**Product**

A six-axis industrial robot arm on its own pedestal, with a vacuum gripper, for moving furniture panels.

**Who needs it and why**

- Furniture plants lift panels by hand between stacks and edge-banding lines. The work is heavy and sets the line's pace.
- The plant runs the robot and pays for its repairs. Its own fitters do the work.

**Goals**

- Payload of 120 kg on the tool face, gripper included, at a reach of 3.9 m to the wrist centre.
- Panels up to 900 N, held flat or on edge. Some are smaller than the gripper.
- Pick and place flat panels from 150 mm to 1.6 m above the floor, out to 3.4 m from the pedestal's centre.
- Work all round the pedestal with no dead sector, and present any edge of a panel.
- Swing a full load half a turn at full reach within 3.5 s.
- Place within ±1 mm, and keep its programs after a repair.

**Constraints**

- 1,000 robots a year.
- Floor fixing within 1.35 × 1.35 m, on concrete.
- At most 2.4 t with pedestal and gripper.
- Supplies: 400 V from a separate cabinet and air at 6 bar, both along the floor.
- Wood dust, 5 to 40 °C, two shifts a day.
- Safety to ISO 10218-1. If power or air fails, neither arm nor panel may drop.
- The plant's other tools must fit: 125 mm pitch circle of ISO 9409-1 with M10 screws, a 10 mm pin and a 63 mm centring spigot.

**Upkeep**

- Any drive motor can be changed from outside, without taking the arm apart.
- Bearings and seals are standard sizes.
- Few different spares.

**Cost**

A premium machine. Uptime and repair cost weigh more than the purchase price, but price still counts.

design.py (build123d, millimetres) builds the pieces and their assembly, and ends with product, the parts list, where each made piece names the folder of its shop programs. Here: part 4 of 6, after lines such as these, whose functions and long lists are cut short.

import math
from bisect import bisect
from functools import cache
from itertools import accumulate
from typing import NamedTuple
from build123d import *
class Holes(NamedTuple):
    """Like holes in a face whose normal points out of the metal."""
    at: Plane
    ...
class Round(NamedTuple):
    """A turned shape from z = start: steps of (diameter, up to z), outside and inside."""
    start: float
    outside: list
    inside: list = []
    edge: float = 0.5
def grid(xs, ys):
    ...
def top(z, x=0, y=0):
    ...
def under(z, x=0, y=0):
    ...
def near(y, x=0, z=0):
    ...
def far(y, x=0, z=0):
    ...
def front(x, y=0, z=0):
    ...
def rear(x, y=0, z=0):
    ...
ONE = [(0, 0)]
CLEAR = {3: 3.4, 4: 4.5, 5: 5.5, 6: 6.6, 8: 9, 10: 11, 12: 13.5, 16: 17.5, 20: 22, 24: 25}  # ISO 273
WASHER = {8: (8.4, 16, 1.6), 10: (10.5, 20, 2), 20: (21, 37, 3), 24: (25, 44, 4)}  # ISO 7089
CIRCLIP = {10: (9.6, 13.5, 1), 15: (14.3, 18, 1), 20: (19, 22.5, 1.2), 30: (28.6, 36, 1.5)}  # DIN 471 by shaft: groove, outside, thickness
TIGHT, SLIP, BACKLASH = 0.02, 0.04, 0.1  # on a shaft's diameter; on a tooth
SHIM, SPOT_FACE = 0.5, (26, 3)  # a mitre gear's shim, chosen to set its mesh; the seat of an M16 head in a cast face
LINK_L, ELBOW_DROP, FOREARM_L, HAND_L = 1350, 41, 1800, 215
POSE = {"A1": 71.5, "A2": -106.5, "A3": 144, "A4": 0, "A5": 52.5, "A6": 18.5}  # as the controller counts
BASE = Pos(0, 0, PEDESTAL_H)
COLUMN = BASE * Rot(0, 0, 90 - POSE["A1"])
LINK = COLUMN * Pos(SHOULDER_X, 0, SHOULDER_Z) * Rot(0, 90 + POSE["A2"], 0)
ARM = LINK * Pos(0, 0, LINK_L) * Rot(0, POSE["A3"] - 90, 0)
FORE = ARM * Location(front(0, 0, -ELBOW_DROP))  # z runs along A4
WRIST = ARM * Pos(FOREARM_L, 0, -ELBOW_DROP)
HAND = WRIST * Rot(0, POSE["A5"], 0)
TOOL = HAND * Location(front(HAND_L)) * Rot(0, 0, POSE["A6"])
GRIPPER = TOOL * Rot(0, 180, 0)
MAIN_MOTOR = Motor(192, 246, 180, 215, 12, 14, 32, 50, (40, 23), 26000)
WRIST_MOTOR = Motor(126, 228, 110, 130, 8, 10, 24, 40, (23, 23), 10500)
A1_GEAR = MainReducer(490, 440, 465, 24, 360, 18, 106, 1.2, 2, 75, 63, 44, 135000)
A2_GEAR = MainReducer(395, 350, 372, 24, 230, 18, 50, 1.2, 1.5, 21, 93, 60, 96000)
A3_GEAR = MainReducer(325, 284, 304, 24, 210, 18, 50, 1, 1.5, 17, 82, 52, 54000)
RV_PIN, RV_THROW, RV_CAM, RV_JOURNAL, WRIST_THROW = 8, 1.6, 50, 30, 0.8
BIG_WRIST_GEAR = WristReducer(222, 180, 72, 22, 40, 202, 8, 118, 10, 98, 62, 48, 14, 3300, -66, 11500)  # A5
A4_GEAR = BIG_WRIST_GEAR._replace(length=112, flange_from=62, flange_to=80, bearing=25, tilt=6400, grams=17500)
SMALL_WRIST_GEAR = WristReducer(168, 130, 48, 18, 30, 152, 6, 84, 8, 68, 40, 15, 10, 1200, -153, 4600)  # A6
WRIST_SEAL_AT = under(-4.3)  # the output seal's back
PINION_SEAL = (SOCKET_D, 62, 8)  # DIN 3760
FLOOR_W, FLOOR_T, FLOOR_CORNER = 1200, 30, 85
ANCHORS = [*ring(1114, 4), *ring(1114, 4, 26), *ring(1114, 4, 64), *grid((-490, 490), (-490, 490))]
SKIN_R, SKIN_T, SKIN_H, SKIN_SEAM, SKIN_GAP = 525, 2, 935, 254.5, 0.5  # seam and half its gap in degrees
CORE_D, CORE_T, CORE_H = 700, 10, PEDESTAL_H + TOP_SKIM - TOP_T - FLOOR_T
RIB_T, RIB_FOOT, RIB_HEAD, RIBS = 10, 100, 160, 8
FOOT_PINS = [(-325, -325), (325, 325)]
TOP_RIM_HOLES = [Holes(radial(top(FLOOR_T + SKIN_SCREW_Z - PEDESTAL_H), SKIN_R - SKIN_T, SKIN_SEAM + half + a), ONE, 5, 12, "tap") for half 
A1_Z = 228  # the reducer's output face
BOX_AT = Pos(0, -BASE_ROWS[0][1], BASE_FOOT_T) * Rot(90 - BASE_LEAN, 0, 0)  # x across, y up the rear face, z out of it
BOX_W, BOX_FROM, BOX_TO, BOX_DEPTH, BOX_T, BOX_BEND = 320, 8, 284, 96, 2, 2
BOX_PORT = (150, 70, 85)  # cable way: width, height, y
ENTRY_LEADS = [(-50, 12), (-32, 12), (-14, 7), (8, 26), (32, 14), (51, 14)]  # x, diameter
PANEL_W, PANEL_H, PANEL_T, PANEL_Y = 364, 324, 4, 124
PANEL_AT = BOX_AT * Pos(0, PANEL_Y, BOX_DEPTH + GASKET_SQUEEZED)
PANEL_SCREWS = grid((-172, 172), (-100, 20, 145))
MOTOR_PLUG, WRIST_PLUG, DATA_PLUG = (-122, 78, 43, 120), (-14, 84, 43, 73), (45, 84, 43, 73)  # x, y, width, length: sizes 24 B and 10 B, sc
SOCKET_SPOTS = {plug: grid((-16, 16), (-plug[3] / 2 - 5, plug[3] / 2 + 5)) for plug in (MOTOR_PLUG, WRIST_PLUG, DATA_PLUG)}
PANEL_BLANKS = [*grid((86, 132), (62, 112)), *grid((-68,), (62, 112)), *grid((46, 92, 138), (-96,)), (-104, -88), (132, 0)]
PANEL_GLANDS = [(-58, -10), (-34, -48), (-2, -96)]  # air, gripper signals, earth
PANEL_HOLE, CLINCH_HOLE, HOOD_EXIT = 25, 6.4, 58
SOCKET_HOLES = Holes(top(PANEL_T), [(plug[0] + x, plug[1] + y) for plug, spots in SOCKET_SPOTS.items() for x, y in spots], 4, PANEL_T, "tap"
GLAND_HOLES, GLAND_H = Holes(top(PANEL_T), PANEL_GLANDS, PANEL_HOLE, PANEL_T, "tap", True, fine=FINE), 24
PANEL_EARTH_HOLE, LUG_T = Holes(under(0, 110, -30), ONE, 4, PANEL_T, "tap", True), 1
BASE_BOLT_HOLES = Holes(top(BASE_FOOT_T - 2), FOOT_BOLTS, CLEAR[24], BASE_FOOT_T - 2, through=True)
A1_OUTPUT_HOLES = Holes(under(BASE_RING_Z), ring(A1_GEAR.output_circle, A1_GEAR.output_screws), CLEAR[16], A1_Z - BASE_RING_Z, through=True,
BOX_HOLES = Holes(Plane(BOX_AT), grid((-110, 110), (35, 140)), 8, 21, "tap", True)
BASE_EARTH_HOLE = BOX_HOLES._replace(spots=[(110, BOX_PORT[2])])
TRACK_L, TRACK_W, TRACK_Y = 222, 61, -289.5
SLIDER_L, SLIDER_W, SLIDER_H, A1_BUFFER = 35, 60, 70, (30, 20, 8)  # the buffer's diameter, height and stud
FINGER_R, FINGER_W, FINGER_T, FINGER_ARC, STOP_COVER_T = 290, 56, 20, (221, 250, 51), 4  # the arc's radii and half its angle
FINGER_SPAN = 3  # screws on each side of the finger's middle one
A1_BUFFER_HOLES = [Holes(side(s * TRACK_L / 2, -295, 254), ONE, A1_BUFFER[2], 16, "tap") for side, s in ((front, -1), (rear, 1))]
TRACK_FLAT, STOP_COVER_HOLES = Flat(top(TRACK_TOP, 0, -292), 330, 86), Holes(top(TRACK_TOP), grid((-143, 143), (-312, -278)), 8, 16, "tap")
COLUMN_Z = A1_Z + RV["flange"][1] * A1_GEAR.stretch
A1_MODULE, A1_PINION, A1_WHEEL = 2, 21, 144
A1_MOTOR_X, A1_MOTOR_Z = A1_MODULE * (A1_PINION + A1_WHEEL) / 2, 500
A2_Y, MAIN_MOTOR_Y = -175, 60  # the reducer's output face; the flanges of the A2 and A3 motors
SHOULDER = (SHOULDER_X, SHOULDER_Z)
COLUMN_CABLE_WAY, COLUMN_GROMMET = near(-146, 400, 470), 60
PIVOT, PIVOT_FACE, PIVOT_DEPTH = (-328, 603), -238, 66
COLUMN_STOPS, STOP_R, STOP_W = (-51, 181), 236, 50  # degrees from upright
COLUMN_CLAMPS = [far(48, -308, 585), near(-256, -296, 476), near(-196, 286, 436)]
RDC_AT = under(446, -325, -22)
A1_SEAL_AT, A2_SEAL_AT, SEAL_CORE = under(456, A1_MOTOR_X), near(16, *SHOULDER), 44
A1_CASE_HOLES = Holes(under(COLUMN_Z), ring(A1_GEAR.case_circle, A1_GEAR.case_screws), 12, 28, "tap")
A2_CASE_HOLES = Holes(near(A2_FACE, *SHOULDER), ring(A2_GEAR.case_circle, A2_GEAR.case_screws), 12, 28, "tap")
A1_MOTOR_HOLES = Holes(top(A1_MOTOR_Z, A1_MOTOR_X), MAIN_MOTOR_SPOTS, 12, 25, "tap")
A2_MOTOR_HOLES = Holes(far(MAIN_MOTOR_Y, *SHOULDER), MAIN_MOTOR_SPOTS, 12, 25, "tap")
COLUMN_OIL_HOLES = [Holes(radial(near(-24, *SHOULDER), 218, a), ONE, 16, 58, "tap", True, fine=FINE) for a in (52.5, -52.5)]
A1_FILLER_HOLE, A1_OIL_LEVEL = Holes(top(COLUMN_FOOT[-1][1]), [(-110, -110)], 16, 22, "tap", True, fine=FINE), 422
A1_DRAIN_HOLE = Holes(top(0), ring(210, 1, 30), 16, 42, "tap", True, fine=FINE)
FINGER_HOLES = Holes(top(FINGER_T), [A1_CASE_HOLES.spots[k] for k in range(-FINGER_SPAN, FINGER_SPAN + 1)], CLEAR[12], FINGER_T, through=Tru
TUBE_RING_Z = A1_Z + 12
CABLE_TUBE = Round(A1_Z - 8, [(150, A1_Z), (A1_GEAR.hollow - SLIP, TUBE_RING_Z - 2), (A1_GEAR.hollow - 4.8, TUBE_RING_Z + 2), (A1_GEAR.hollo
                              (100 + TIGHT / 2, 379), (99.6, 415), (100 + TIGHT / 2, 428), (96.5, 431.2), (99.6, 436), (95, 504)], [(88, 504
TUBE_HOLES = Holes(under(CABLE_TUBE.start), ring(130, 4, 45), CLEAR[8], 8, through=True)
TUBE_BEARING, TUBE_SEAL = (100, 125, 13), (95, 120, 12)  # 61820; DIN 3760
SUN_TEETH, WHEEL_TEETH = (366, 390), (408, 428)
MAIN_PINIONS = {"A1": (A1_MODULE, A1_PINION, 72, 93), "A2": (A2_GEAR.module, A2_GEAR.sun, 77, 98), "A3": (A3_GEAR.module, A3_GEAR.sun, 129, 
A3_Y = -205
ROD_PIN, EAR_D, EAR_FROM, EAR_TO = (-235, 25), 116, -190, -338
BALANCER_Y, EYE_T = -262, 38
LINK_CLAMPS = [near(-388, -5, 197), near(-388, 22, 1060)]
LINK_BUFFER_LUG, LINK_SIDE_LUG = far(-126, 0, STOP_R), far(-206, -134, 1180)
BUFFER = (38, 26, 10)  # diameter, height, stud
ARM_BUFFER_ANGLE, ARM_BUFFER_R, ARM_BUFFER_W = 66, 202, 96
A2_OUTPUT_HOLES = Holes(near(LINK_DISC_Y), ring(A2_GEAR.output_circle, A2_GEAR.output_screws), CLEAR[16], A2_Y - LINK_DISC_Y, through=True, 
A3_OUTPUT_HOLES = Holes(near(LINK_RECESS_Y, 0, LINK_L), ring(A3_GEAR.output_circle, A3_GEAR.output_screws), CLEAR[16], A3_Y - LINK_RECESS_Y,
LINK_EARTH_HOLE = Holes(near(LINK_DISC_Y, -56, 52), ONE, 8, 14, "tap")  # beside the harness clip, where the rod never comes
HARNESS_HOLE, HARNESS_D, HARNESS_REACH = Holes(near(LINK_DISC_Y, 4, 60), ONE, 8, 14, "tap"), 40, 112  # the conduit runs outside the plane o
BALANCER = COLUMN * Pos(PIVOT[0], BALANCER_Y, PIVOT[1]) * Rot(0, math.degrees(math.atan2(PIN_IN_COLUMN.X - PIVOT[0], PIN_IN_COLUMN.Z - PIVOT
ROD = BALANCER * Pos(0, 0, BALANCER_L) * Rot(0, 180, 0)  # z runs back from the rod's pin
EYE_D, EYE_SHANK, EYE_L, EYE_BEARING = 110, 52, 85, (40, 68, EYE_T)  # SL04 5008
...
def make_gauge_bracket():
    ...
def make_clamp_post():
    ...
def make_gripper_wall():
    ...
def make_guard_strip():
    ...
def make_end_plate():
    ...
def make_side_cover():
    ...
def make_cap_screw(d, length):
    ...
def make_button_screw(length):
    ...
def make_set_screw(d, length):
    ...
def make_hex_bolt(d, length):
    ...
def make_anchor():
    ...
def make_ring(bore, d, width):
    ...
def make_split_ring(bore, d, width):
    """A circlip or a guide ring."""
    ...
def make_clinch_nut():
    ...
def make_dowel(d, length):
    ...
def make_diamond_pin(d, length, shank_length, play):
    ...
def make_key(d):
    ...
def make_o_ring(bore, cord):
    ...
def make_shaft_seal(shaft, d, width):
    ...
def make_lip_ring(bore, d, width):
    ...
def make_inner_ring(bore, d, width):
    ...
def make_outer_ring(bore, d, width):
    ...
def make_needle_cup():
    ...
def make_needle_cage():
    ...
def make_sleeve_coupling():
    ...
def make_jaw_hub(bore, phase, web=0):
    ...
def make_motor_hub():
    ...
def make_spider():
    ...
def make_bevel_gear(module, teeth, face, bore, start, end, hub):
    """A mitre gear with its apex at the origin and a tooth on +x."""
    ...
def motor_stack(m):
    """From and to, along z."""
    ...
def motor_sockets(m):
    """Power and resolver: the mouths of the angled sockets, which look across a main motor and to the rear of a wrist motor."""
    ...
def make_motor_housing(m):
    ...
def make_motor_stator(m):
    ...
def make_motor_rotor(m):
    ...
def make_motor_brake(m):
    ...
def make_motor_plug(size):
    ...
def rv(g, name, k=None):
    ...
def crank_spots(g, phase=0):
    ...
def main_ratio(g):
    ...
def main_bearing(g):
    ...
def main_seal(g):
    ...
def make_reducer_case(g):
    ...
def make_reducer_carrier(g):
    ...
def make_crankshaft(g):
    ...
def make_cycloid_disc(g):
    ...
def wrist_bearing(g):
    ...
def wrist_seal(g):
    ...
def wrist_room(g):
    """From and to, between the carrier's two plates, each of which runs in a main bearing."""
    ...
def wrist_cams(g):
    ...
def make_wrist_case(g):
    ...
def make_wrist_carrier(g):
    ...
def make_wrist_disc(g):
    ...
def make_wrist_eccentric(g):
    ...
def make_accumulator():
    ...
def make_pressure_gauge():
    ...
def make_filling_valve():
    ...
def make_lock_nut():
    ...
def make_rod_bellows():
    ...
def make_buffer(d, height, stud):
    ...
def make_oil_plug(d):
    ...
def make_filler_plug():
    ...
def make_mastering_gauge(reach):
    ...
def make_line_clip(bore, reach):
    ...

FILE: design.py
def make_junction_box():
    with BuildPart() as box:
        prism(oblong(88, 76, 8, 0, 50), 0, 100)
        prism(oblong(130, 20, 4, 0, 38), 0, 4)
        drill(Holes(top(4), JUNCTION_HOLES.spots, CLEAR[6], 4, through=True))
    return box.part


def make_panel_socket(plug):
    _, _, width, length = plug
    with BuildPart() as socket:
        prism(oblong(width, length + 20, 4), 0, 4)
        prism(oblong(width, length, 4), 4, 26)
        prism(oblong(width - 10, length - 10, 2), 12, 26, mode=Mode.SUBTRACT)
        prism(oblong(width / 2 + 16, length + 2.4, 1, -width / 4 - 6) - oblong(width + 20, length, 0, -2), 16, 24)  # the latch's bail
        drill(Holes(top(4), SOCKET_SPOTS[plug], CLEAR[4], 4, through=True))
    return socket.part


def make_panel_hood(plug):
    _, _, width, length = plug
    with BuildPart() as hood:
        prism(oblong(width, length, 6), 26, 88)
        fillet(hood.edges().group_by(Axis.Z)[-1], 5)
        prism(oblong(width - 10, length - 10, 2), 12, 26)
        disc(32, 0, 24, near(-length / 2, 0, HOOD_EXIT))
    return hood.part


@cache
def make_blanking_cap():
    with BuildPart() as cap:
        turn(Round(-6, [(PANEL_HOLE + 0.7, 0), (34, 5)], [], 1))
        disc(12, 3, 5, mode=Mode.SUBTRACT)
    return cap.part


@cache
def make_grommet(hole, bore):
    with BuildPart() as grommet:
        turn(Round(-8, [(hole + 0.2, 0), (hole + 7, 5), (bore + 6, 14)], [(bore, 14)]))
    return grommet.part


def make_entry_grommet():
    with BuildPart() as grommet:
        prism(entry_outline(0.2), -4, BOX_T)
        prism(entry_outline(6), BOX_T, BOX_T + 6)
        drill(*(Holes(top(BOX_T + 6), [(x, BOX_PORT[2])], d, BOX_T + 10, through=True) for x, d in ENTRY_LEADS))
    return grommet.part


@cache
def make_gland(bore):
    with BuildPart() as gland:  # its insert closes on the cables; it is drawn open
        turn(Round(-8, [(PANEL_HOLE, GLAND_H)], [], 1))
        for start, end in ((0, 5), (10, GLAND_H - 4)):
            prism(hexagon(29), start, end)
        disc(bore, -8, GLAND_H, mode=Mode.SUBTRACT)
    return gland.part


@cache
def make_cable_lug(d):
    with BuildPart() as tag:
        prism(plate_blank(egg([(0, 0, d), (1.5 * d, 0, d / 2)]), (ONE, d + 0.4)), 0, LUG_T)
        disc(0.8 * d, 1.25 * d, 2.5 * d, front(0, 0, d / 2))
    return tag.part


@cache
def make_bore_cap(d):
    with BuildPart() as cap:
        turn(Round(-10, [(d + 0.3, -2)], [(d - 5, -4), (0, -2)]))
    return cap.part


@cache
def make_suction_cup():
    with BuildPart() as cup:  # hangs from z = 0, with its push-in stem above
        spin([(6, 22), (12, 22), (12, 0), (40, 0), (40, -30), (106, -40), (78, -51), (CUP_D, -CUP_H), (CUP_D - 8, -CUP_H), (70, -51), (94, -41), (6, -35)])
    return cup.part


def make_panel_sensor():
    with BuildPart() as sensor:
        turn(Round(-PLATE_T, [(SENSOR_HOLE.d, 0), (26, 4), (SENSOR_HOLE.d, SENSOR_H)]))  # flush, so that a panel on collapsed cups can't strike it
    return sensor.part


def make_air_regulator():
    with BuildPart() as regulator:  # x runs toward the gripper
        prism(oblong(50, 40, 4), 0, 38)
        disc(26, 25, 42, rear(0, 0, 19))
        disc(8, -12, 0)
    return regulator.part


def make_ejector():
    with BuildPart() as ejector:
        prism(oblong(40, 140, 3, 0, 100), 0, 6)
        prism(oblong(40, 100, 3, 0, 100), 6, 84)
        disc(30, 84, 130, top(0, 0, 125))
        drill(Holes(top(6), EJECTOR_HOLES.spots, CLEAR[5], 6, through=True))
    return ejector.part


def make_valve_terminal():
    with BuildPart() as valves:
        prism(oblong(90, 180, 3, -60), 0, 20)
        for y in VALVES:
            prism(oblong(84, 16, 2, -60, y), 20, 72)
        drill(Holes(top(20), VALVE_HOLES.spots, CLEAR[5], 20, through=True))
    return valves.part


# ---------------------------------------------------------------- assembly

if __name__ == "__main__":
    def at(frame, *patterns, lift=0.0):
        return [frame * place for holes in patterns for place in holes.places(lift)]

    def flipped(places):
        return [place * Rot(180, 0, 0) for place in places]

    def key_places(frame, shape):
        return [frame * key_place(d, z) for d, z in end_keys(shape)]

    A1_AT = COLUMN * Location(under(A1_Z))  # a case turns with its housing, a carrier with its link
    A1_CARRIER = BASE * Location(under(A1_Z))
    A2_AT, A2_CARRIER = COLUMN * Location(near(A2_Y, *SHOULDER)), LINK * Location(near(A2_Y))
    A3_AT, A3_CARRIER = ARM * Location(near(A3_Y)), LINK * Location(near(A3_Y, 0, LINK_L))
    MAIN = {"A1": (A1_GEAR, A1_AT, A1_CARRIER, 90 - POSE["A1"]), "A2": (A2_GEAR, A2_AT, A2_CARRIER, -90 - POSE["A2"]), "A3": (A3_GEAR, A3_AT, A3_CARRIER, POSE["A3"] - 90)}

    def cranks(axis):
        g, _, carrier, turned = MAIN[axis]
        return [carrier * Pos(x, y, 0) * Rot(0, 0, -g.pins * turned) for x, y in crank_spots(g)]

    def discs(axis):
        g, _, carrier, turned = MAIN[axis]
        return [carrier * Rot(0, 0, 180 * k) * Pos(polar(RV_THROW, math.radians(-g.pins * turned))) * Pos(0, 0, rv(g, "discs", k)) for k in (0, 1)]

    def main_bearings(axis):
        g, case = MAIN[axis][:2]
        return [case * Pos(0, 0, rv(g, "bearings", k) + rv(g, "bearing")) for k in (0, 1)]

    def sun_angle(axis):
        return main_ratio(MAIN[axis][0]) * MAIN[axis][3]

    def wrist_discs(axis):
        g, carrier, eccentric = WRIST_GEARS[axis]
        return [Pos((eccentric * Pos(*cam)).position - carrier.position) * carrier for cam in wrist_cams(g)]

    def wrist_bearings(g, case):
        return [case * Pos(0, 0, z) for z in (wrist_room(g)[0] - g.bearing, wrist_room(g)[1])]

    def circlip(shaft):
        return make_split_ring(*CIRCLIP[shaft])

    MAIN_MOTORS = [COLUMN * Location(under(A1_MOTOR_Z, A1_MOTOR_X)) * Rot(0, 0, 180), COLUMN * Location(near(MAIN_MOTOR_Y, *SHOULDER)) * Rot(0, 0, 180), ARM * Location(near(MAIN_MOTOR_Y))]
    MAIN_ROTORS = [MAIN_MOTORS[0] * Rot(0, 0, 180 / A1_PINION - sun_angle("A1") * A1_WHEEL / A1_PINION), MAIN_MOTORS[1] * Rot(0, 0, sun_angle("A2") - 180), MAIN_MOTORS[2] * Rot(0, 0, sun_angle("A3") + 180)]
    WRIST_MOTORS = [*(FORE * Pos(x, 0, ARM_REAR) for x, _ in PINION_ENDS), FORE * Pos(0, 0, A6_MOTOR_X)]
    A6_LINE = FORE * Rot(0, 0, 180 / SMALL_BEVEL[1] - POSE["A5"])
    SHAFT_LINES = [FORE * Pos(x, 0, 0) * Rot(0, 0, 180 / WRIST_PINION * (x > 0)) for x, _ in PINION_ENDS]
    WRIST_ROTORS = [*(line * Pos(0, 0, ARM_REAR) for line in SHAFT_LINES), A6_LINE * Pos(0, 0, A6_MOTOR_X)]
    MOTOR_HUBS = [rotor * Pos(0, 0, WRIST_MOTOR.shaft_length) for rotor in WRIST_ROTORS]
    HUB_SCREWS = [at(hub, HUB_LOCK, lift=HUB_SCREW_L - HUB_LOCK.depth)[0] for hub in MOTOR_HUBS]
    PINIONS = [line * Pos(0, 0, ARM_FRONT + end) for line, (_, end) in zip(SHAFT_LINES, PINION_ENDS)]
    NEEDLES = [*(p * Pos(0, 0, PINION_NEEDLE) for p in PINIONS), *(FORE * Pos(0, 0, z) for z in TUBE_NEEDLES)]
    DRIVE_AT, GEAR_AT, A4_AT = (FORE * Pos(0, 0, z) for z in (ARM_FRONT, GEAR_HOUSING_X, A4_X))
    SLEEVE_AT = FORE * Pos(0, 0, SLEEVE_X)
    A5_AT, A5_CARRIER = HAND * Location(near(NECK_FAR)), WRIST * Location(near(NECK_FAR)) * Rot(0, 0, 22.5)
    A5_LINE = WRIST * Location(far(0)) * Rot(0, 0, 180 / BIG_BEVEL[1])
    A6_AT, A6_CARRIER = HAND * Location(front(A6_X)), TOOL * Pos(0, 0, A6_X - HAND_L)
    A6_INPUT_LINE = HAND * Location(front(0)) * Rot(0, 0, 180 / SMALL_BEVEL[1])
    CROSS_LINES, IDLER_LINE = [HAND * Location(near(0, x)) for x in (0, CROSS_X)], HAND * Location(near(0, IDLER_X))
    QUILLS = [WRIST * Location(near(0)), CROSS_LINES[1]]
    BIG_BEVELS, SMALL_BEVELS = [FORE * Location(under(FOREARM_L)), A5_LINE], [A6_LINE * Location(under(FOREARM_L)), *CROSS_LINES, A6_INPUT_LINE * Pos(0, 0, CROSS_X)]
    ROUND_AT, OVAL_AT = HAND * Location(far(NECK_FAR + BIG_WRIST_GEAR.flange_to)), HAND * Location(near(OVAL_FACE))
    STUD_AT, PIN_AT = COLUMN * Location(near(PIVOT_FACE, *PIVOT)), LINK * Location(near(-318, *ROD_PIN))
    EYES = [frame * Rot(0, -90, 0) * Rot(90, 0, 0) for frame in (BALANCER, ROD)]
    BOX, PANEL, RDC = BASE * BOX_AT, BASE * PANEL_AT * Pos(0, 0, PANEL_T), COLUMN * Location(RDC_AT)
    LOCKS = [at(frame, holes, lift=8 - holes.depth)[0] for frame, holes in ((BALANCER, CAP_LOCK), (BALANCER, HEAD_LOCK), (EYES[0], EYE_LOCK), (EYES[1], EYE_LOCK))]
    EARTHS = [*at(BASE, BASE_EARTH_HOLE, lift=BOX_T), *at(LINK, LINK_EARTH_HOLE), *at(BASE * PANEL_AT, PANEL_EARTH_HOLE)]
    HARNESS_AT = LINK * Location(HARNESS_HOLE.at) * Rot(0, 0, 90)
    POSTS = [COLUMN * Location(COLUMN_CLAMPS[k]) for k in (0, 2)]
    CLAMPS = [POSTS[0] * Pos(0, 0, 120) * Rot(0, 0, 55), COLUMN * Location(COLUMN_CLAMPS[1]) * Rot(0, 0, -100), POSTS[1] * Pos(0, 0, 120) * Rot(0, 0, -90),
              *(LINK * Location(plane) for plane in LINK_CLAMPS), *at(ARM, ARM_CLAMP_HOLE)]
    RAIL_NUTS = [ARM * Location(near(RAIL_Y - RAIL_W / 2, pad.origin.X + x, RAIL_Z)) for pad, xs in ((REAR_PAD, REAR_RAIL_SCREWS), (FRONT_PAD, FRONT_RAIL_SCREWS)) for x in xs]
    CLIPS = [ARM * Pos(x, RAIL_Y, RAIL_Z + RAIL_W / 2) for x in LINE_CLIPS]
    REEL_AT, STOP_RING_AT = ARM * Location(far(RAIL_Y + RAIL_W / 2, REEL_X, RAIL_Z)), CLIPS[1] * Pos(10, 0, CLIP_REACH)
    HEAD_AT, DECK_AT, SUCTION_AT = (GRIPPER * Pos(0, 0, z) for z in (ADAPTER.start - PLATE_T, DECK_Z - PLATE_T, DECK_Z - GRIPPER_H))
    ENDS = [GRIPPER * Rot(0, 0, a) * Location(near(-DECK_L / 2, 0, DECK_Z)) for a in (0, 180)]
    SIDES = [GRIPPER * Rot(0, 0, a) * Location(near(-DECK_W / 2, 0, DECK_Z)) for a in (90, 270)]
    BRACKETS = [GEAR_AT * Location(GAUGE_SEATS["A4"]), HAND * Location(GAUGE_SEATS["A6"])]
    LONG_GAUGES = [*at(BASE, A1_GAUGE_HOLE), *at(LINK, *LINK_GAUGE_HOLES), *at(BRACKETS[0], GAUGE_THREAD)]
    SHORT_GAUGES = [*at(HAND, A5_GAUGE_HOLE), *at(BRACKETS[1], GAUGE_THREAD)]
    HAND_PLUGS, SLIDER_AT = at(WRIST, *NECK_OIL_HOLES) + at(HAND, *NOSE_OIL_HOLES), BASE * Pos(0, TRACK_Y, A1_Z)
    A1_CASE_SCREWS, FINGER_AT = at(COLUMN, A1_CASE_HOLES, lift=36), COLUMN * Pos(0, 0, COLUMN_Z - 36 - FINGER_T)
    TUBE_MOUTHS = [BASE * Location(under(CABLE_TUBE.start)), BASE * Pos(0, 0, CABLE_TUBE.outside[-1][1])]
    REGULATOR_AT, LINE_CLAMP_AT, FITTING_AT = *at(GRIPPER, REGULATOR_HOLE, LINE_CLAMP_HOLE), *at(HEAD_AT, FITTING_HOLE)
    BIG, SMALL = BIG_WRIST_GEAR, SMALL_WRIST_GEAR
    WRIST_GEARS = {"A4": (A4_GEAR, A4_AT, A4_AT), "A5": (BIG, A5_CARRIER, A5_LINE * Location(under(NECK_FAR))), "A6": (SMALL, A6_CARRIER, A6_INPUT_LINE * Pos(0, 0, A6_X))}
    rib, eye, post, wrist_pinion, guard_strip = make_pedestal_rib(), make_balancer_eye(), make_clamp_post(), make_wrist_pinion(), make_guard_strip()
    quill, cross_shaft, spur_gear, gripper_wall, end_plate, side_cover = make_quill(), make_cross_shaft(), make_spur_gear(), make_gripper_wall(), make_end_plate(), make_side_cover()

    assembly = Compound(children=[
        Pos(0, 0, 0) * make_floor_plate(),  # Floor plate-1
        Pos(0, 0, FLOOR_T) * make_pedestal_tube(),  # Pedestal tube-1
        *[Rot(0, 0, 360 * k / RIBS) * Location(near(RIB_T / 2, CORE_D / 2, FLOOR_T)) * rib for k in range(RIBS)],  # Pedestal rib
        BASE * make_top_plate(),  # Top plate-1
        *[Pos(x, y, 0) * make_anchor() for x, y in ANCHORS],  # Anchor
        Pos(0, 0, FLOOR_T) * Rot(0, 0, SKIN_SEAM) * make_notched_skin(),  # Notched skin-1
        Pos(0, 0, FLOOR_T) * Rot(0, 0, SKIN_SEAM + 180) * make_plain_skin(),  # Plain skin-1
        *[p * make_button_screw(12) for p in at(BASE, *TOP_RIM_HOLES, lift=SKIN_T)],  # Skin screw
        BASE * make_base_frame(),  # Base frame-1
        BASE * Pos(*FOOT_PINS[0], -26) * make_dowel(20, 60),  # Foot pin-1
        BASE * Pos(*FOOT_PINS[1], -26) * Rot(0, 0, 45) * make_diamond_pin(20, 60, 26, TIGHT),  # Diamond pin-1
        *[p * make_ring(*WASHER[24]) for p in at(BASE, BASE_BOLT_HOLES)],  # Foot washer
        *[p * make_hex_bolt(24, 65) for p in at(BASE, BASE_BOLT_HOLES, lift=WASHER[24][2])],  # Foot bolt
        *[p * make_buffer(*A1_BUFFER) for p in at(BASE, *A1_BUFFER_HOLES)],  # A1 buffer
        SLIDER_AT * make_stop_slider(),  # Stop slider-1
        BASE * Location(STOP_COVER_HOLES.at) * make_stop_cover(),  # Stop cover-1
        *[p * make_cap_screw(8, 16) for p in at(BASE, STOP_COVER_HOLES, lift=STOP_COVER_T)],  # Stop cover screw
        BOX * make_connector_box(),  # Connector box-1
        *[p * make_cap_screw(8, 16) for p in at(BASE, BOX_HOLES, lift=BOX_T)],  # Box screw
        BOX * make_entry_grommet(),  # Entry grommet-1
        *[BOX * Location(under(BOX_DEPTH - BOX_T, x, PANEL_Y + y)) * make_clinch_nut() for x, y in PANEL_SCREWS],  # Clinch nut
        BOX * Pos(0, 0, BOX_DEPTH) * make_panel_gasket(),  # Panel gasket-1
        BASE * PANEL_AT * make_connector_panel(),  # Connector panel-1
        *[PANEL * Pos(x, y, 0) * make_button_screw(12) for x, y in PANEL_SCREWS],  # Panel screw
        PANEL * Pos(*MOTOR_PLUG[:2]) * make_panel_socket(MOTOR_PLUG),  # Motor socket-1
        PANEL * Pos(*WRIST_PLUG[:2]) * make_panel_socket(WRIST_PLUG),  # Wrist socket-1
        PANEL * Pos(*DATA_PLUG[:2]) * make_panel_socket(DATA_PLUG),  # Data socket-1

        *[p * make_cap_screw(4, 8) for p in at(BASE * PANEL_AT, SOCKET_HOLES, lift=4)],  # Socket screw
        PANEL * Pos(*MOTOR_PLUG[:2]) * make_panel_hood(MOTOR_PLUG),  # Motor cable plug-1
        PANEL * Pos(*WRIST_PLUG[:2]) * make_panel_hood(WRIST_PLUG),  # Wrist cable plug-1
        PANEL * Pos(*DATA_PLUG[:2]) * make_panel_hood(DATA_PLUG),  # Data cable plug-1
        *[PANEL * Pos(x, y, 0) * make_blanking_cap() for x, y in PANEL_BLANKS],  # Blanking cap
        *[PANEL * Pos(x, y, 0) * make_gland(13) for x, y in PANEL_GLANDS],  # Panel gland
        *[p * make_cable_lug(8) for p in EARTHS[:2]],  # Earth lug
        *[p * Pos(0, 0, LUG_T) * make_cap_screw(8, 12) for p in EARTHS[:2]],  # Earth screw
        EARTHS[2] * make_cable_lug(4),  # Panel earth lug-1
        EARTHS[2] * Pos(0, 0, LUG_T) * make_cap_screw(4, 5),  # Panel earth screw-1

        A1_AT * make_reducer_case(A1_GEAR),  # A1 reducer case-1
        A1_CARRIER * make_reducer_carrier(A1_GEAR),  # A1 reducer carrier-1
        *[p * make_crankshaft(A1_GEAR) for p in cranks("A1")],  # A1 crankshaft
        *[p * make_cycloid_disc(A1_GEAR) for p in discs("A1")],  # A1 cycloid disc
        *[p * make_inner_ring(*main_bearing(A1_GEAR)) for p in main_bearings("A1")],  # A1 main bearing inner
        *[p * make_outer_ring(*main_bearing(A1_GEAR)) for p in main_bearings("A1")],  # A1 main bearing outer
        A1_AT * Location(under(rv(A1_GEAR, "seal", 0))) * make_shaft_seal(*main_seal(A1_GEAR)),  # A1 output seal-1
        A1_AT * Pos(0, 0, rv(A1_GEAR, "flange", 1) - 12) * make_o_ring(A1_GEAR.body - 5, 3),  # A1 O-ring-1
        *[p * make_cap_screw(12, 60) for p in A1_CASE_SCREWS[FINGER_SPAN + 1:-FINGER_SPAN]],  # A1 case screw
        FINGER_AT * make_stop_finger(),  # Stop finger-1
        *[p * make_cap_screw(12, 80) for p in flipped(at(FINGER_AT, FINGER_HOLES, lift=-FINGER_T))],  # Finger screw
        *[p * make_cap_screw(16, 50) for p in at(BASE, A1_OUTPUT_HOLES, lift=-SPOT_FACE[1])],  # A1 output screw
        BASE * make_cable_tube(),  # Cable tube-1
        BASE * Pos(0, 0, TUBE_RING_Z) * make_o_ring(A1_GEAR.hollow - 5, 3),  # Tube O-ring-1
        *[p * make_cap_screw(8, 20) for p in at(BASE, TUBE_HOLES)],  # Tube screw
        *[p * make_grommet(88, 80) for p in TUBE_MOUTHS],  # Tube grommet
        COLUMN * Rot(0, 0, -sun_angle("A1")) * make_centre_wheel(),  # Centre wheel-1
        *[BASE * Pos(0, 0, z) * make_inner_ring(*TUBE_BEARING) for z in (SUN_TEETH[0], WHEEL_TEETH[1] - 13)],  # Centre bearing inner
        *[BASE * Pos(0, 0, z) * make_outer_ring(*TUBE_BEARING) for z in (SUN_TEETH[0], WHEEL_TEETH[1] - 13)],  # Centre bearing outer
        BASE * make_centre_spacer(),  # Centre spacer-1
        BASE * Pos(0, 0, WHEEL_TEETH[1]) * make_split_ring(96.5, 108, 3),  # Tube circlip-1
        COLUMN * Location(under(A1_MOTOR_Z - 1)) * make_shaft_seal(*TUBE_SEAL),  # Tube seal-1
        COLUMN * make_rotating_column(),  # Rotating column-1
        COLUMN * Location(COLUMN_CABLE_WAY) * make_grommet(COLUMN_GROMMET, HARNESS_D),  # Column grommet-1
        *[p * make_filler_plug() for p in at(COLUMN, A1_FILLER_HOLE)],  # Filler plug

        *[p * make_motor_housing(MAIN_MOTOR) for p in MAIN_MOTORS],  # Main motor housing
        *[p * make_motor_stator(MAIN_MOTOR) for p in MAIN_MOTORS],  # Main motor stator
        *[p * make_motor_rotor(MAIN_MOTOR) for p in MAIN_ROTORS],  # Main motor rotor
        *[p * make_motor_brake(MAIN_MOTOR) for p in MAIN_MOTORS],  # Main motor brake
        *[p * Pos(0, 0, motor_stack(MAIN_MOTOR)["resolver"][0]) * make_ring(MAIN_MOTOR.shaft + 1, 52, 20) for p in MAIN_MOTORS],  # Main motor resolver
        *[p * Pos(0, 0, motor_stack(MAIN_MOTOR)[end][0]) * make_ring(MAIN_MOTOR.shaft + 0.06, 2 * MAIN_MOTOR.shaft, 16) for p in MAIN_MOTORS for end in ("front", "back")],  # Main motor bearing
        *[p * make_cap_screw(12, 35) for p in at(COLUMN, A1_MOTOR_HOLES, A2_MOTOR_HOLES, lift=MAIN_MOTOR.flange) + at(ARM, A3_MOTOR_HOLES, lift=MAIN_MOTOR.flange)],  # Main motor screw
        *[p * Location(motor_sockets(MAIN_MOTOR)[0]) * make_motor_plug(MAIN_MOTOR.plugs[0]) for p in MAIN_MOTORS],  # Main motor plug
        *[p * Location(motor_sockets(MAIN_MOTOR)[1]) * make_motor_plug(MAIN_MOTOR.plugs[1]) for p in MAIN_MOTORS],  # Main motor resolver plug
        MAIN_ROTORS[0] * make_a1_pinion(),  # A1 pinion-1
        MAIN_ROTORS[1] * make_a2_pinion(),  # A2 pinion-1
        MAIN_ROTORS[2] * make_a3_pinion(),  # A3 pinion-1
        *[p * Pos(0, 0, end) * make_ring(8.2, 14, 1) for p, (*_, end) in zip(MAIN_ROTORS, MAIN_PINIONS.values())],  # Sealing washer
        *[p * make_bore_cap(A2_GEAR.hollow) for p in (A2_CARRIER, A3_CARRIER)],  # Bore cap
        MAIN_ROTORS[0] * Pos(0, 0, MAIN_PINIONS["A1"][3] + 1) * make_cap_screw(8, 60),  # A1 pinion screw-1
        MAIN_ROTORS[1] * Pos(0, 0, MAIN_PINIONS["A2"][3] + 1) * make_cap_screw(8, 65),  # A2 pinion screw-1
        MAIN_ROTORS[2] * Pos(0, 0, MAIN_PINIONS["A3"][3] + 1) * make_cap_screw(8, 120),  # A3 pinion screw-1
        *[p * make_shaft_seal(*PINION_SEAL) for p in (COLUMN * Location(A1_SEAL_AT), COLUMN * Location(A2_SEAL_AT), ARM * Location(A3_SEAL_AT))],  # Pinion seal
        *[p * make_oil_plug(16) for p in at(A1_CARRIER, A1_DRAIN_HOLE) + at(COLUMN, *COLUMN_OIL_HOLES) + at(ARM, *ARM_OIL_HOLES) + at(GEAR_AT, *GEAR_OIL_HOLES)],  # Oil plug
        *[p * make_oil_plug(10) for p in HAND_PLUGS],  # Hand oil plug
        *[p * make_mastering_gauge(LONG_GAUGE) for p in LONG_GAUGES],  # Long mastering gauge
        *[p * make_mastering_gauge(SHORT_GAUGE) for p in SHORT_GAUGES],  # Short mastering gauge
        BRACKETS[0] * make_long_gauge_bracket(),  # Long gauge bracket-1
        BRACKETS[1] * make_gauge_bracket(),  # Gauge bracket-1
        *[p * make_cap_screw(5, 20) for frame, holes in zip(BRACKETS, GAUGE_SCREW_HOLES.values()) for p in at(frame, holes)],  # Gauge bracket screw
        *[p * make_dowel(*GAUGE_DOWEL) for frame, holes in zip(BRACKETS, GAUGE_DOWEL_HOLES.values()) for p in at(frame, holes, lift=-GAUGE_BRACKET_T - GAUGE_DOWEL[1] / 2)],  # Gauge dowel

        RDC * make_resolver_box(),  # Resolver box-1
        *[p * make_cap_screw(8, 20) for p in at(RDC, RDC_FLOOR_HOLES)],  # Resolver box screw
        RDC * Pos(0, 0, BOARD_Z) * make_resolver_board(),  # Resolver board-1
        *[p * make_cap_screw(3, 8) for p in at(RDC, RDC_BOARD_HOLES, lift=BOARD_T)],  # Board screw
        RDC * Pos(0, 0, RDC_H) * make_resolver_lid(),  # Resolver lid-1
        *[p * make_cap_screw(4, 12) for p in at(RDC, RDC_LID_HOLES, lift=RDC_LID_T)],  # Lid screw
        RDC * Location(RDC_GLAND_HOLE.at) * make_gland(18),  # Resolver gland-1

        A2_AT * make_reducer_case(A2_GEAR),  # A2 reducer case-1
        A2_CARRIER * make_reducer_carrier(A2_GEAR),  # A2 reducer carrier-1
        *[p * make_crankshaft(A2_GEAR) for p in cranks("A2")],  # A2 crankshaft
        *[p * make_cycloid_disc(A2_GEAR) for p in discs("A2")],  # A2 cycloid disc
        *[p * make_inner_ring(*main_bearing(A2_GEAR)) for p in main_bearings("A2")],  # A2 main bearing inner
        *[p * make_outer_ring(*main_bearing(A2_GEAR)) for p in main_bearings("A2")],  # A2 main bearing outer
        A2_AT * Location(under(rv(A2_GEAR, "seal", 0))) * make_shaft_seal(*main_seal(A2_GEAR)),  # A2 output seal-1
        A2_AT * Pos(0, 0, rv(A2_GEAR, "flange", 1) - 12) * make_o_ring(A2_GEAR.body - 5, 3),  # A2 O-ring-1
        *[p * make_cap_screw(12, 60) for p in at(COLUMN, A2_CASE_HOLES, lift=36)],  # A2 case screw
        *[p * make_cap_screw(16, 55) for p in at(LINK, A2_OUTPUT_HOLES, lift=-SPOT_FACE[1])],  # A2 output screw
        LINK * make_link_arm(),  # Link arm-1
        HARNESS_AT * make_line_clip(HARNESS_D, HARNESS_REACH),  # Harness clip-1
        *[p * make_buffer(*BUFFER) for p in at(LINK, *lug_flank_holes(LINK_BUFFER_LUG, STOP_W)) + at(ARM, *lug_flank_holes(ARM_BUFFER_LUG, ARM_BUFFER_W))],  # Buffer

        STUD_AT * make_pivot_stud(),  # Pivot stud-1
        STUD_AT * Location(STUD_HOLES.at) * make_pivot_retainer(),  # Pivot retainer-1
        *[p * make_cap_screw(8, 20) for p in at(STUD_AT, STUD_HOLES, lift=RETAINER_T)],  # Retainer screw
        *[p * eye for p in EYES],  # Balancer eye
        *[p * Pos(0, 0, -EYE_T / 2) * make_inner_ring(*EYE_BEARING) for p in EYES],  # Eye bearing inner
        *[p * Pos(0, 0, -EYE_T / 2) * make_outer_ring(*EYE_BEARING) for p in EYES],  # Eye bearing outer
        BALANCER * make_cylinder_cap(),  # Cylinder cap-1
        BALANCER * make_cylinder_barrel(),  # Cylinder barrel-1
        BALANCER * make_cylinder_head(),  # Cylinder head-1
        BALANCER * Pos(0, 0, ROD_GROOVES["guide"][1] + 0.1) * make_split_ring(ROD_D, ROD_GROOVES["guide"][0], 9.5),  # Rod guide band-1
        BALANCER * Pos(0, 0, ROD_GROOVES["step seal"][1] + 0.3) * make_ring(ROD_D - 0.2, ROD_GROOVES["step seal"][0] + 1.2, 3.6),  # Rod step seal-1
        BALANCER * Location(under(sum(ROD_GROOVES["seal"][1:]))) * make_lip_ring(ROD_D, ROD_GROOVES["seal"][0], 5.8),  # Rod seal-1
        BALANCER * Pos(0, 0, ROD_GROOVES["wiper"][1]) * make_lip_ring(ROD_D, ROD_GROOVES["wiper"][0], 4.8),  # Rod wiper-1
        BALANCER * make_rod_bellows(),  # Rod bellows-1
        BALANCER * Pos(0, 0, BELLOWS_FROM + 6) * make_ring(57.8, 59.4, 7),  # Bellows clip-1
        BALANCER * Pos(0, 0, BELLOWS_TO - 7.5) * make_ring(31.8, 33.2, 7),  # Rod clip-1
        BALANCER * Pos(0, 0, NOSE_RING_Z) * make_o_ring(BARREL_NOSE - 0.5, 3),  # Barrel seal-1
        MANIFOLD_AT * make_manifold(),  # Manifold-1
        MANIFOLD_AT * make_lock_nut(),  # Manifold nut-1
        MANIFOLD_AT * Location(ACCUMULATOR_PORT.at) * make_accumulator(),  # Accumulator-1
        MANIFOLD_AT * Location(GAUGE_PORT.at) * make_pressure_gauge(),  # Pressure gauge-1
        BALANCER * Location(HEAD_PORTS[1].at) * make_filling_valve(),  # Filling valve-1
        ROD * make_piston_rod(),  # Piston rod-1
        ROD * Pos(0, 0, PISTON_FROM) * make_piston(),  # Piston-1
        ROD * Location(under(PISTON_FROM + sum(PISTON_GROOVES["seal"][1:]))) * make_lip_ring(PISTON_GROOVES["seal"][0], BORE_D, 8.8),  # Piston seal-1
        ROD * Pos(0, 0, PISTON_FROM + PISTON_GROOVES["guide"][1] + 0.1) * make_split_ring(PISTON_GROOVES["guide"][0], BORE_D - 2 * SLIP, 9.5),  # Piston guide band-1
        ROD * Pos(0, 0, PISTON_FROM + HUB_GROOVE[1] + (HUB_GROOVE[2] - BACK_UP_T) / 2) * make_o_ring(ROD_D - 0.5, HUB_CORD),  # Rod end seal-1
        ROD * Location(under(PISTON_FROM + sum(HUB_GROOVE[1:]))) * make_ring(ROD_D - 0.06, HUB_GROOVE[0], BACK_UP_T),  # Back-up ring-1
        *[p * make_set_screw(6, 8) for p in LOCKS],  # Lock screw
        PIN_AT * make_rod_pin(),  # Rod pin-1
        PIN_AT * Pos(0, 0, -4) * make_cap_screw(10, 120),  # Rod pin screw-1

        A3_AT * make_reducer_case(A3_GEAR),  # A3 reducer case-1
        A3_CARRIER * make_reducer_carrier(A3_GEAR),  # A3 reducer carrier-1
        *[p * make_crankshaft(A3_GEAR) for p in cranks("A3")],  # A3 crankshaft
        *[p * make_cycloid_disc(A3_GEAR) for p in discs("A3")],  # A3 cycloid disc
        *[p * make_inner_ring(*main_bearing(A3_GEAR)) for p in main_bearings("A3")],  # A3 main bearing inner
        *[p * make_outer_ring(*main_bearing(A3_GEAR)) for p in main_bearings("A3")],  # A3 main bearing outer
        A3_AT * Location(under(rv(A3_GEAR, "seal", 0))) * make_shaft_seal(*main_seal(A3_GEAR)),  # A3 output seal-1
        A3_AT * Pos(0, 0, rv(A3_GEAR, "flange", 1) - 12) * make_o_ring(A3_GEAR.body - 5, 3),  # A3 O-ring-1
        *[p * make_cap_screw(12, 50) for p in at(ARM, A3_CASE_HOLES, lift=30)],  # A3 case screw
        *[p * make_cap_screw(16, 55) for p in at(LINK, A3_OUTPUT_HOLES, lift=-SPOT_FACE[1])],  # A3 output screw
        ARM * make_arm_housing(),  # Arm housing-1
        ARM * Location(ARM_CABLE_WAY) * make_grommet(40, 30),  # Arm grommet-1

        *[p * make_motor_housing(WRIST_MOTOR) for p in WRIST_MOTORS],  # Wrist motor housing
        *[p * make_motor_stator(WRIST_MOTOR) for p in WRIST_MOTORS],  # Wrist motor stator
        *[p * make_motor_rotor(WRIST_MOTOR) for p in WRIST_ROTORS],  # Wrist motor rotor
        *[p * make_motor_brake(WRIST_MOTOR) for p in WRIST_MOTORS],  # Wrist motor brake
        *[p * Pos(0, 0, motor_stack(WRIST_MOTOR)["resolver"][0]) * make_ring(WRIST_MOTOR.shaft + 1, 52, 20) for p in WRIST_MOTORS],  # Wrist motor resolver
        *[p * Pos(0, 0, motor_stack(WRIST_MOTOR)[end][0]) * make_ring(WRIST_MOTOR.shaft + 0.06, 2 * WRIST_MOTOR.shaft, 16) for p in WRIST_MOTORS for end in ("front", "back")],  # Wrist motor bearing
        *[p * make_cap_screw(8, 25) for p in at(ARM, *REAR_MOTOR_HOLES, lift=WRIST_MOTOR.flange) + at(DRIVE_AT, A6_MOTOR_HOLES, lift=WRIST_MOTOR.flange)],  # Wrist motor screw
        *[p * Location(motor_sockets(WRIST_MOTOR)[0]) * make_motor_plug(WRIST_MOTOR.plugs[0]) for p in WRIST_MOTORS],  # Wrist motor plug
        *[p * Location(motor_sockets(WRIST_MOTOR)[1]) * make_motor_plug(WRIST_MOTOR.plugs[1]) for p in WRIST_MOTORS],  # Wrist motor resolver plug
        *[p * make_motor_hub() for p in MOTOR_HUBS],  # Motor hub
        *[p * make_set_screw(HUB_LOCK.d, HUB_SCREW_L) for p in HUB_SCREWS],  # Hub screw
        *[p * make_spider() for p in MOTOR_HUBS],  # Coupling spider
        *[p * Location(under(ARM_REAR + SHAFT_START)) * make_jaw_hub(20, 0, HUB_WEB) for p in SHAFT_LINES],  # Shaft hub
        SHAFT_LINES[0] * make_a4_connecting_shaft(),  # A4 connecting shaft-1
        SHAFT_LINES[1] * make_a5_connecting_shaft(),  # A5 connecting shaft-1
        *[p * Pos(0, 0, STEADY_X) * make_inner_ring(*STEADY_BEARING) for p in SHAFT_LINES],  # Steady bearing inner
        *[p * Pos(0, 0, STEADY_X) * make_outer_ring(*STEADY_BEARING) for p in SHAFT_LINES],  # Steady bearing outer
        *[p * make_sleeve_coupling() for p in PINIONS],  # Pinion coupling
        *[p * make_key(20) for line, shaft in zip(SHAFT_LINES, CONNECTING_SHAFTS) for p in key_places(line, shaft)],  # Shaft key
        *[p * wrist_pinion for p in PINIONS],  # Wrist pinion
        *[p * Pos(0, 0, z) * make_inner_ring(*PINION_BEARING) for p in PINIONS for z in PINION_BEARINGS],  # Pinion bearing inner
        *[p * Pos(0, 0, z) * make_outer_ring(*PINION_BEARING) for p in PINIONS for z in PINION_BEARINGS],  # Pinion bearing outer
        *[p * Pos(0, 0, PINION_BEARINGS[0] - CIRCLIP[20][2]) * circlip(20) for p in PINIONS],  # Pinion circlip
        *[DRIVE_AT * Location(seat.at) * make_shaft_seal(*WRIST_PINION_SEAL) for seat in DRIVE_SEATS[1::4]],  # Wrist pinion seal
        DRIVE_AT * Pos(0, 0, DRIVE_HOUSING.inside[2][1]) * make_shaft_seal(*COUPLING_SEAL),  # Coupling seal-1
        *[p * make_needle_cup() for p in NEEDLES],  # Needle cup
        *[p * make_needle_cage() for p in NEEDLES],  # Needle cage
        DRIVE_AT * make_drive_housing(),  # Drive housing-1
        DRIVE_AT * make_motor_spacer(),  # Motor spacer-1
        *[p * make_cap_screw(8, 60) for p in at(DRIVE_AT, SPACER_HOLES, lift=-SPACER_HOLES.sink[1])],  # Spacer screw
        GEAR_AT * make_gear_housing(),  # Gear housing-1
        *[p * Pos(*WRIST_DOWELS[0], -10) * make_dowel(*WRIST_DOWEL) for p in (DRIVE_AT, GEAR_AT)],  # Wrist dowel
        *[p * Pos(*WRIST_DOWELS[1]) * Rot(0, 0, WRIST_DOWEL_ANGLE) * Location(foot) * make_diamond_pin(*WRIST_DOWEL, 10, SLIP) for p, foot in ((DRIVE_AT, under(10)), (GEAR_AT, top(-10)))],  # Wrist diamond pin
        *[p * make_cap_screw(10, 220) for p in at(GEAR_AT, GEAR_BOLT_HOLES, lift=A4_GEAR.flange_to - A4_GEAR.flange_from)],  # Wrist bolt
        *[p * make_cap_screw(8, 80) for p in at(DRIVE_AT, TIE_HOLES, lift=-TIE_HOLES.sink[1])],  # Tie screw
        GEAR_AT * make_a5_wheel(),  # A5 wheel-1
        GEAR_AT * Pos(0, 0, -12) * make_inner_ring(*WHEEL_BEARING),  # Wheel bearing inner-1
        GEAR_AT * Pos(0, 0, -12) * make_outer_ring(*WHEEL_BEARING),  # Wheel bearing outer-1
        GEAR_AT * make_a4_wheel(),  # A4 wheel-1
        A4_AT * make_wrist_case(A4_GEAR),  # A4 reducer case-1
        A4_AT * make_wrist_carrier(A4_GEAR),  # A4 reducer carrier-1
        WRIST_GEARS["A4"][2] * make_wrist_eccentric(A4_GEAR),  # A4 reducer eccentric-1
        *[p * make_wrist_disc(A4_GEAR) for p in wrist_discs("A4")],  # A4 reducer disc
        *[p * make_inner_ring(*wrist_bearing(A4_GEAR)) for p in wrist_bearings(A4_GEAR, A4_AT)],  # A4 reducer bearing inner
        *[p * make_outer_ring(*wrist_bearing(A4_GEAR)) for p in wrist_bearings(A4_GEAR, A4_AT)],  # A4 reducer bearing outer

        A4_AT * Location(WRIST_SEAL_AT) * make_shaft_seal(*wrist_seal(A4_GEAR)),  # A4 reducer seal-1
        A4_AT * Pos(0, 0, -A4_GEAR.flange_to - 6.6) * make_o_ring(A4_GEAR.body - 3.5, 2),  # A4 O-ring-1
        *[p * make_key(48) for p in (GEAR_AT * key_place(48, A4_WHEEL_KEY), key_places(A5_LINE, A5_INPUT_SHAFT)[1])],  # Eccentric key
        *[p * make_cap_screw(8, 35) for p in at(GEAR_AT, A4_CASE_HOLES, lift=A4_GEAR.flange_to - A4_GEAR.flange_from)],  # A4 case screw
        *[p * make_ring(*WASHER[10]) for p in flipped(at(A4_AT, A4_OUTPUT_HOLES, lift=-A4_OUTPUT_HOLES.depth))],  # A4 output washer
        *[p * make_cap_screw(10, 45) for p in flipped(at(A4_AT, A4_OUTPUT_HOLES, lift=-A4_OUTPUT_HOLES.depth - WASHER[10][2]))],  # A4 output screw
        A4_AT * make_wrist_extension(),  # Wrist extension-1
        A4_AT * Location(under(EXTENSION_SEAL_Z)) * make_shaft_seal(*EXTENSION_SEAL),  # Extension seal-1
        A4_AT * Pos(0, 0, (PILOT_GROOVE_Z + EXTENSION.start) / 2) * make_o_ring(*PILOT_RINGS[A4_GEAR]),  # Pilot O-ring-1
        WRIST * make_wrist_neck(),  # Wrist neck-1
        *[p * make_cap_screw(8, 35) for p in at(A4_AT, EXTENSION_HOLES, lift=NECK_FLANGE_T)],  # Neck screw
        SLEEVE_AT * make_bearing_sleeve(),  # Bearing sleeve-1
        *[p * make_cap_screw(5, 16) for p in at(SLEEVE_AT, SLEEVE_HOLES)],  # Sleeve screw
        *[SLEEVE_AT * Pos(0, 0, z) * make_inner_ring(*SLEEVE_BEARING) for z in (BEARING_SLEEVE.start, SLEEVE_L - 13)],  # Tube bearing inner
        *[SLEEVE_AT * Pos(0, 0, z) * make_outer_ring(*SLEEVE_BEARING) for z in (BEARING_SLEEVE.start, SLEEVE_L - 13)],  # Tube bearing outer
        SLEEVE_AT * Pos(0, 0, BEARING_SLEEVE.inside[1][1] - SLEEVE_SEAL[2]) * make_shaft_seal(*SLEEVE_SEAL),  # Sleeve seal-1
        FORE * make_a5_tube(),  # A5 tube-1
        *[FORE * Pos(0, 0, z) * circlip(30) for z in TUBE_CLIPS],  # A5 tube circlip
        A5_LINE * make_a5_input_shaft(),  # A5 input shaft-1
        *[p * make_bevel_gear(*BIG_BEVEL) for p in BIG_BEVELS],  # A5 bevel gear
        *[p * Pos(0, 0, BIG_BEVEL[5]) * make_ring(*BIG_SHIM) for p in BIG_BEVELS],  # A5 shim
        *[p * make_key(30) for p in key_places(FORE, A5_TUBE_KEYED) + key_places(A5_LINE, A5_INPUT_SHAFT)[:1]],  # A5 key
        A6_LINE * Location(under(A6_SHAFT.start)) * make_jaw_hub(A6_HUB_BORE, 0),  # A6 shaft hub-1
        key_places(A6_LINE, A6_SHAFT)[0] * make_key(A6_HUB_BORE),  # A6 hub key-1
        A6_LINE * make_a6_shaft(),  # A6 shaft-1
        A6_LINE * Pos(0, 0, A5_TUBE_FROM - CIRCLIP[15][2]) * circlip(15),  # A6 shaft circlip-1
        FORE * Pos(0, 0, A5_TUBE_FROM) * make_inner_ring(*SHAFT_BEARING),  # Shaft bearing inner-1
        FORE * Pos(0, 0, A5_TUBE_FROM) * make_outer_ring(*SHAFT_BEARING),  # Shaft bearing outer-1
        *[FORE * Pos(0, 0, A5_TUBE_TO + z) * make_ring(*THRUST_WASHER) for z in (0, THRUST_WASHER[2] + THRUST_CAGE[2])],  # Thrust washer
        FORE * Pos(0, 0, A5_TUBE_TO + THRUST_WASHER[2] + SLIP) * make_ring(*THRUST_CAGE[:2], THRUST_CAGE[2] - SLIP),  # Thrust bearing-1
        *[p * make_bevel_gear(*SMALL_BEVEL) for p in SMALL_BEVELS],  # A6 bevel gear
        *[p * Pos(0, 0, SMALL_BEVEL[5]) * make_ring(*SMALL_SHIM) for p in SMALL_BEVELS],  # A6 shim
        *[p * make_key(15) for frame, shape in ((A6_LINE, A6_SHAFT), *grid(CROSS_LINES, [CROSS_SHAFT_KEYED]), (A6_INPUT_LINE, A6_INPUT_SHAFT)) for p in key_places(frame, shape)[shape is A6_SHAFT:]],  # A6 key
        *[p * quill for p in QUILLS],  # Quill
        *[p * make_cap_screw(5, 40) for frame in QUILLS for p in at(frame, QUILL_HOLES, lift=-QUILL_HOLES.sink[1])],  # Quill screw
        *[p * cross_shaft for p in CROSS_LINES],  # Cross shaft
        *[p * Pos(0, 0, z) * make_inner_ring(*CROSS_BEARING) for p in CROSS_LINES for z in (50, 85)],  # Cross bearing inner
        *[p * Pos(0, 0, z) * make_outer_ring(*CROSS_BEARING) for p in CROSS_LINES for z in (50, 85)],  # Cross bearing outer
        *[p * Pos(0, 0, SPUR_FACE[0] - 3) * make_ring(*SMALL_SHIM[:2], 3) for p in CROSS_LINES],  # Spur spacer
        *[p * spur_gear for p in CROSS_LINES],  # Spur gear
        *[p * Pos(0, 0, SPUR_FACE[1]) * circlip(15) for p in CROSS_LINES],  # Spur circlip
        IDLER_LINE * make_idler_gear(),  # Idler gear-1
        IDLER_LINE * make_idler_pin(),  # Idler pin-1
        IDLER_LINE * Pos(0, 0, IDLER_SEAT[0]) * make_inner_ring(*IDLER_BEARING),  # Idler bearing inner-1
        IDLER_LINE * Pos(0, 0, IDLER_SEAT[0]) * make_outer_ring(*IDLER_BEARING),  # Idler bearing outer-1
        IDLER_LINE * Location(under(IDLER_SEAT[0])) * make_split_ring(*IDLER_CLIP),  # Idler circlip-1
        IDLER_LINE * Pos(0, 0, IDLER_SEAT[1]) * circlip(10),  # Idler pin circlip-1
        HAND * make_swing_frame(),  # Swing frame-1
        *[p * make_buffer(*A5_BUFFER) for p in at(HAND, *A5_BUFFER_HOLES)],  # A5 buffer
        CROSS_LINES[0] * Pos(0, 0, -CHEEK_SHOULDER - CHEEK_BEARING[2]) * make_inner_ring(*CHEEK_BEARING),  # Cheek bearing inner-1
        CROSS_LINES[0] * Pos(0, 0, -CHEEK_SHOULDER - CHEEK_BEARING[2]) * make_outer_ring(*CHEEK_BEARING),  # Cheek bearing outer-1
        CROSS_LINES[0] * Pos(0, 0, 67.5) * make_shaft_seal(*CHEEK_BEARING),  # Cheek seal-1
        A5_AT * make_wrist_case(BIG),  # Wrist reducer case-1
        A5_CARRIER * make_wrist_carrier(BIG),  # Wrist reducer carrier-1
        WRIST_GEARS["A5"][2] * make_wrist_eccentric(BIG),  # Wrist reducer eccentric-1
        *[p * make_wrist_disc(BIG) for p in wrist_discs("A5")],  # Wrist reducer disc
        *[p * make_inner_ring(*wrist_bearing(BIG)) for p in wrist_bearings(BIG, A5_AT)],  # Wrist reducer bearing inner
        *[p * make_outer_ring(*wrist_bearing(BIG)) for p in wrist_bearings(BIG, A5_AT)],  # Wrist reducer bearing outer
        A5_AT * Location(WRIST_SEAL_AT) * make_shaft_seal(*wrist_seal(BIG)),  # Wrist reducer seal-1
        A5_AT * Pos(0, 0, -BIG.flange_to - 6.6) * make_o_ring(BIG.body - 3.5, 2),  # Wrist O-ring-1
        *[p * make_cap_screw(10, 90) for p in at(WRIST, A5_OUTPUT_HOLES, lift=BIG.length)],  # A5 output screw
        ROUND_AT * make_round_cover(),  # Round cover-1
        *[p * make_ring(*WASHER[8]) for p in at(ROUND_AT, ROUND_COVER_HOLES, lift=-ROUND_COVER_HOLES.sink[1])],  # A5 case washer
        *[p * make_cap_screw(8, 70) for p in at(ROUND_AT, ROUND_COVER_HOLES, lift=WASHER[8][2] - ROUND_COVER_HOLES.sink[1])],  # A5 case screw
        OVAL_AT * make_oval_cover(),  # Oval cover-1
        *[p * make_cap_screw(5, 16) for p in at(OVAL_AT, OVAL_COVER_HOLES, lift=-OVAL_COVER_HOLES.sink[1])],  # Oval cover screw
        A6_INPUT_LINE * make_a6_input_shaft(),  # A6 input shaft-1
        A6_AT * make_wrist_case(SMALL),  # A6 reducer case-1
        A6_CARRIER * make_wrist_carrier(SMALL),  # A6 reducer carrier-1
        WRIST_GEARS["A6"][2] * make_wrist_eccentric(SMALL),  # A6 reducer eccentric-1
        *[p * make_wrist_disc(SMALL) for p in wrist_discs("A6")],  # A6 reducer disc
        *[p * make_inner_ring(*wrist_bearing(SMALL)) for p in wrist_bearings(SMALL, A6_AT)],  # A6 reducer bearing inner
        *[p * make_outer_ring(*wrist_bearing(SMALL)) for p in wrist_bearings(SMALL, A6_AT)],  # A6 reducer bearing outer
        A6_AT * Location(WRIST_SEAL_AT) * make_shaft_seal(*wrist_seal(SMALL)),  # A6 reducer seal-1
        A6_AT * Pos(0, 0, -SMALL.flange_to - 6.6) * make_o_ring(SMALL.body - 3.5, 2),  # A6 O-ring-1
        *[p * make_cap_screw(6, 25) for p in at(HAND, A6_CASE_HOLES, lift=SMALL.flange_to - SMALL.flange_from)],  # A6 case screw
        A6_CARRIER * Pos(0, 0, (PILOT_GROOVE_Z + EXTENSION.start) / 2) * make_o_ring(*PILOT_RINGS[SMALL]),  # Flange O-ring-1
        TOOL * make_tool_flange(),  # Tool flange-1
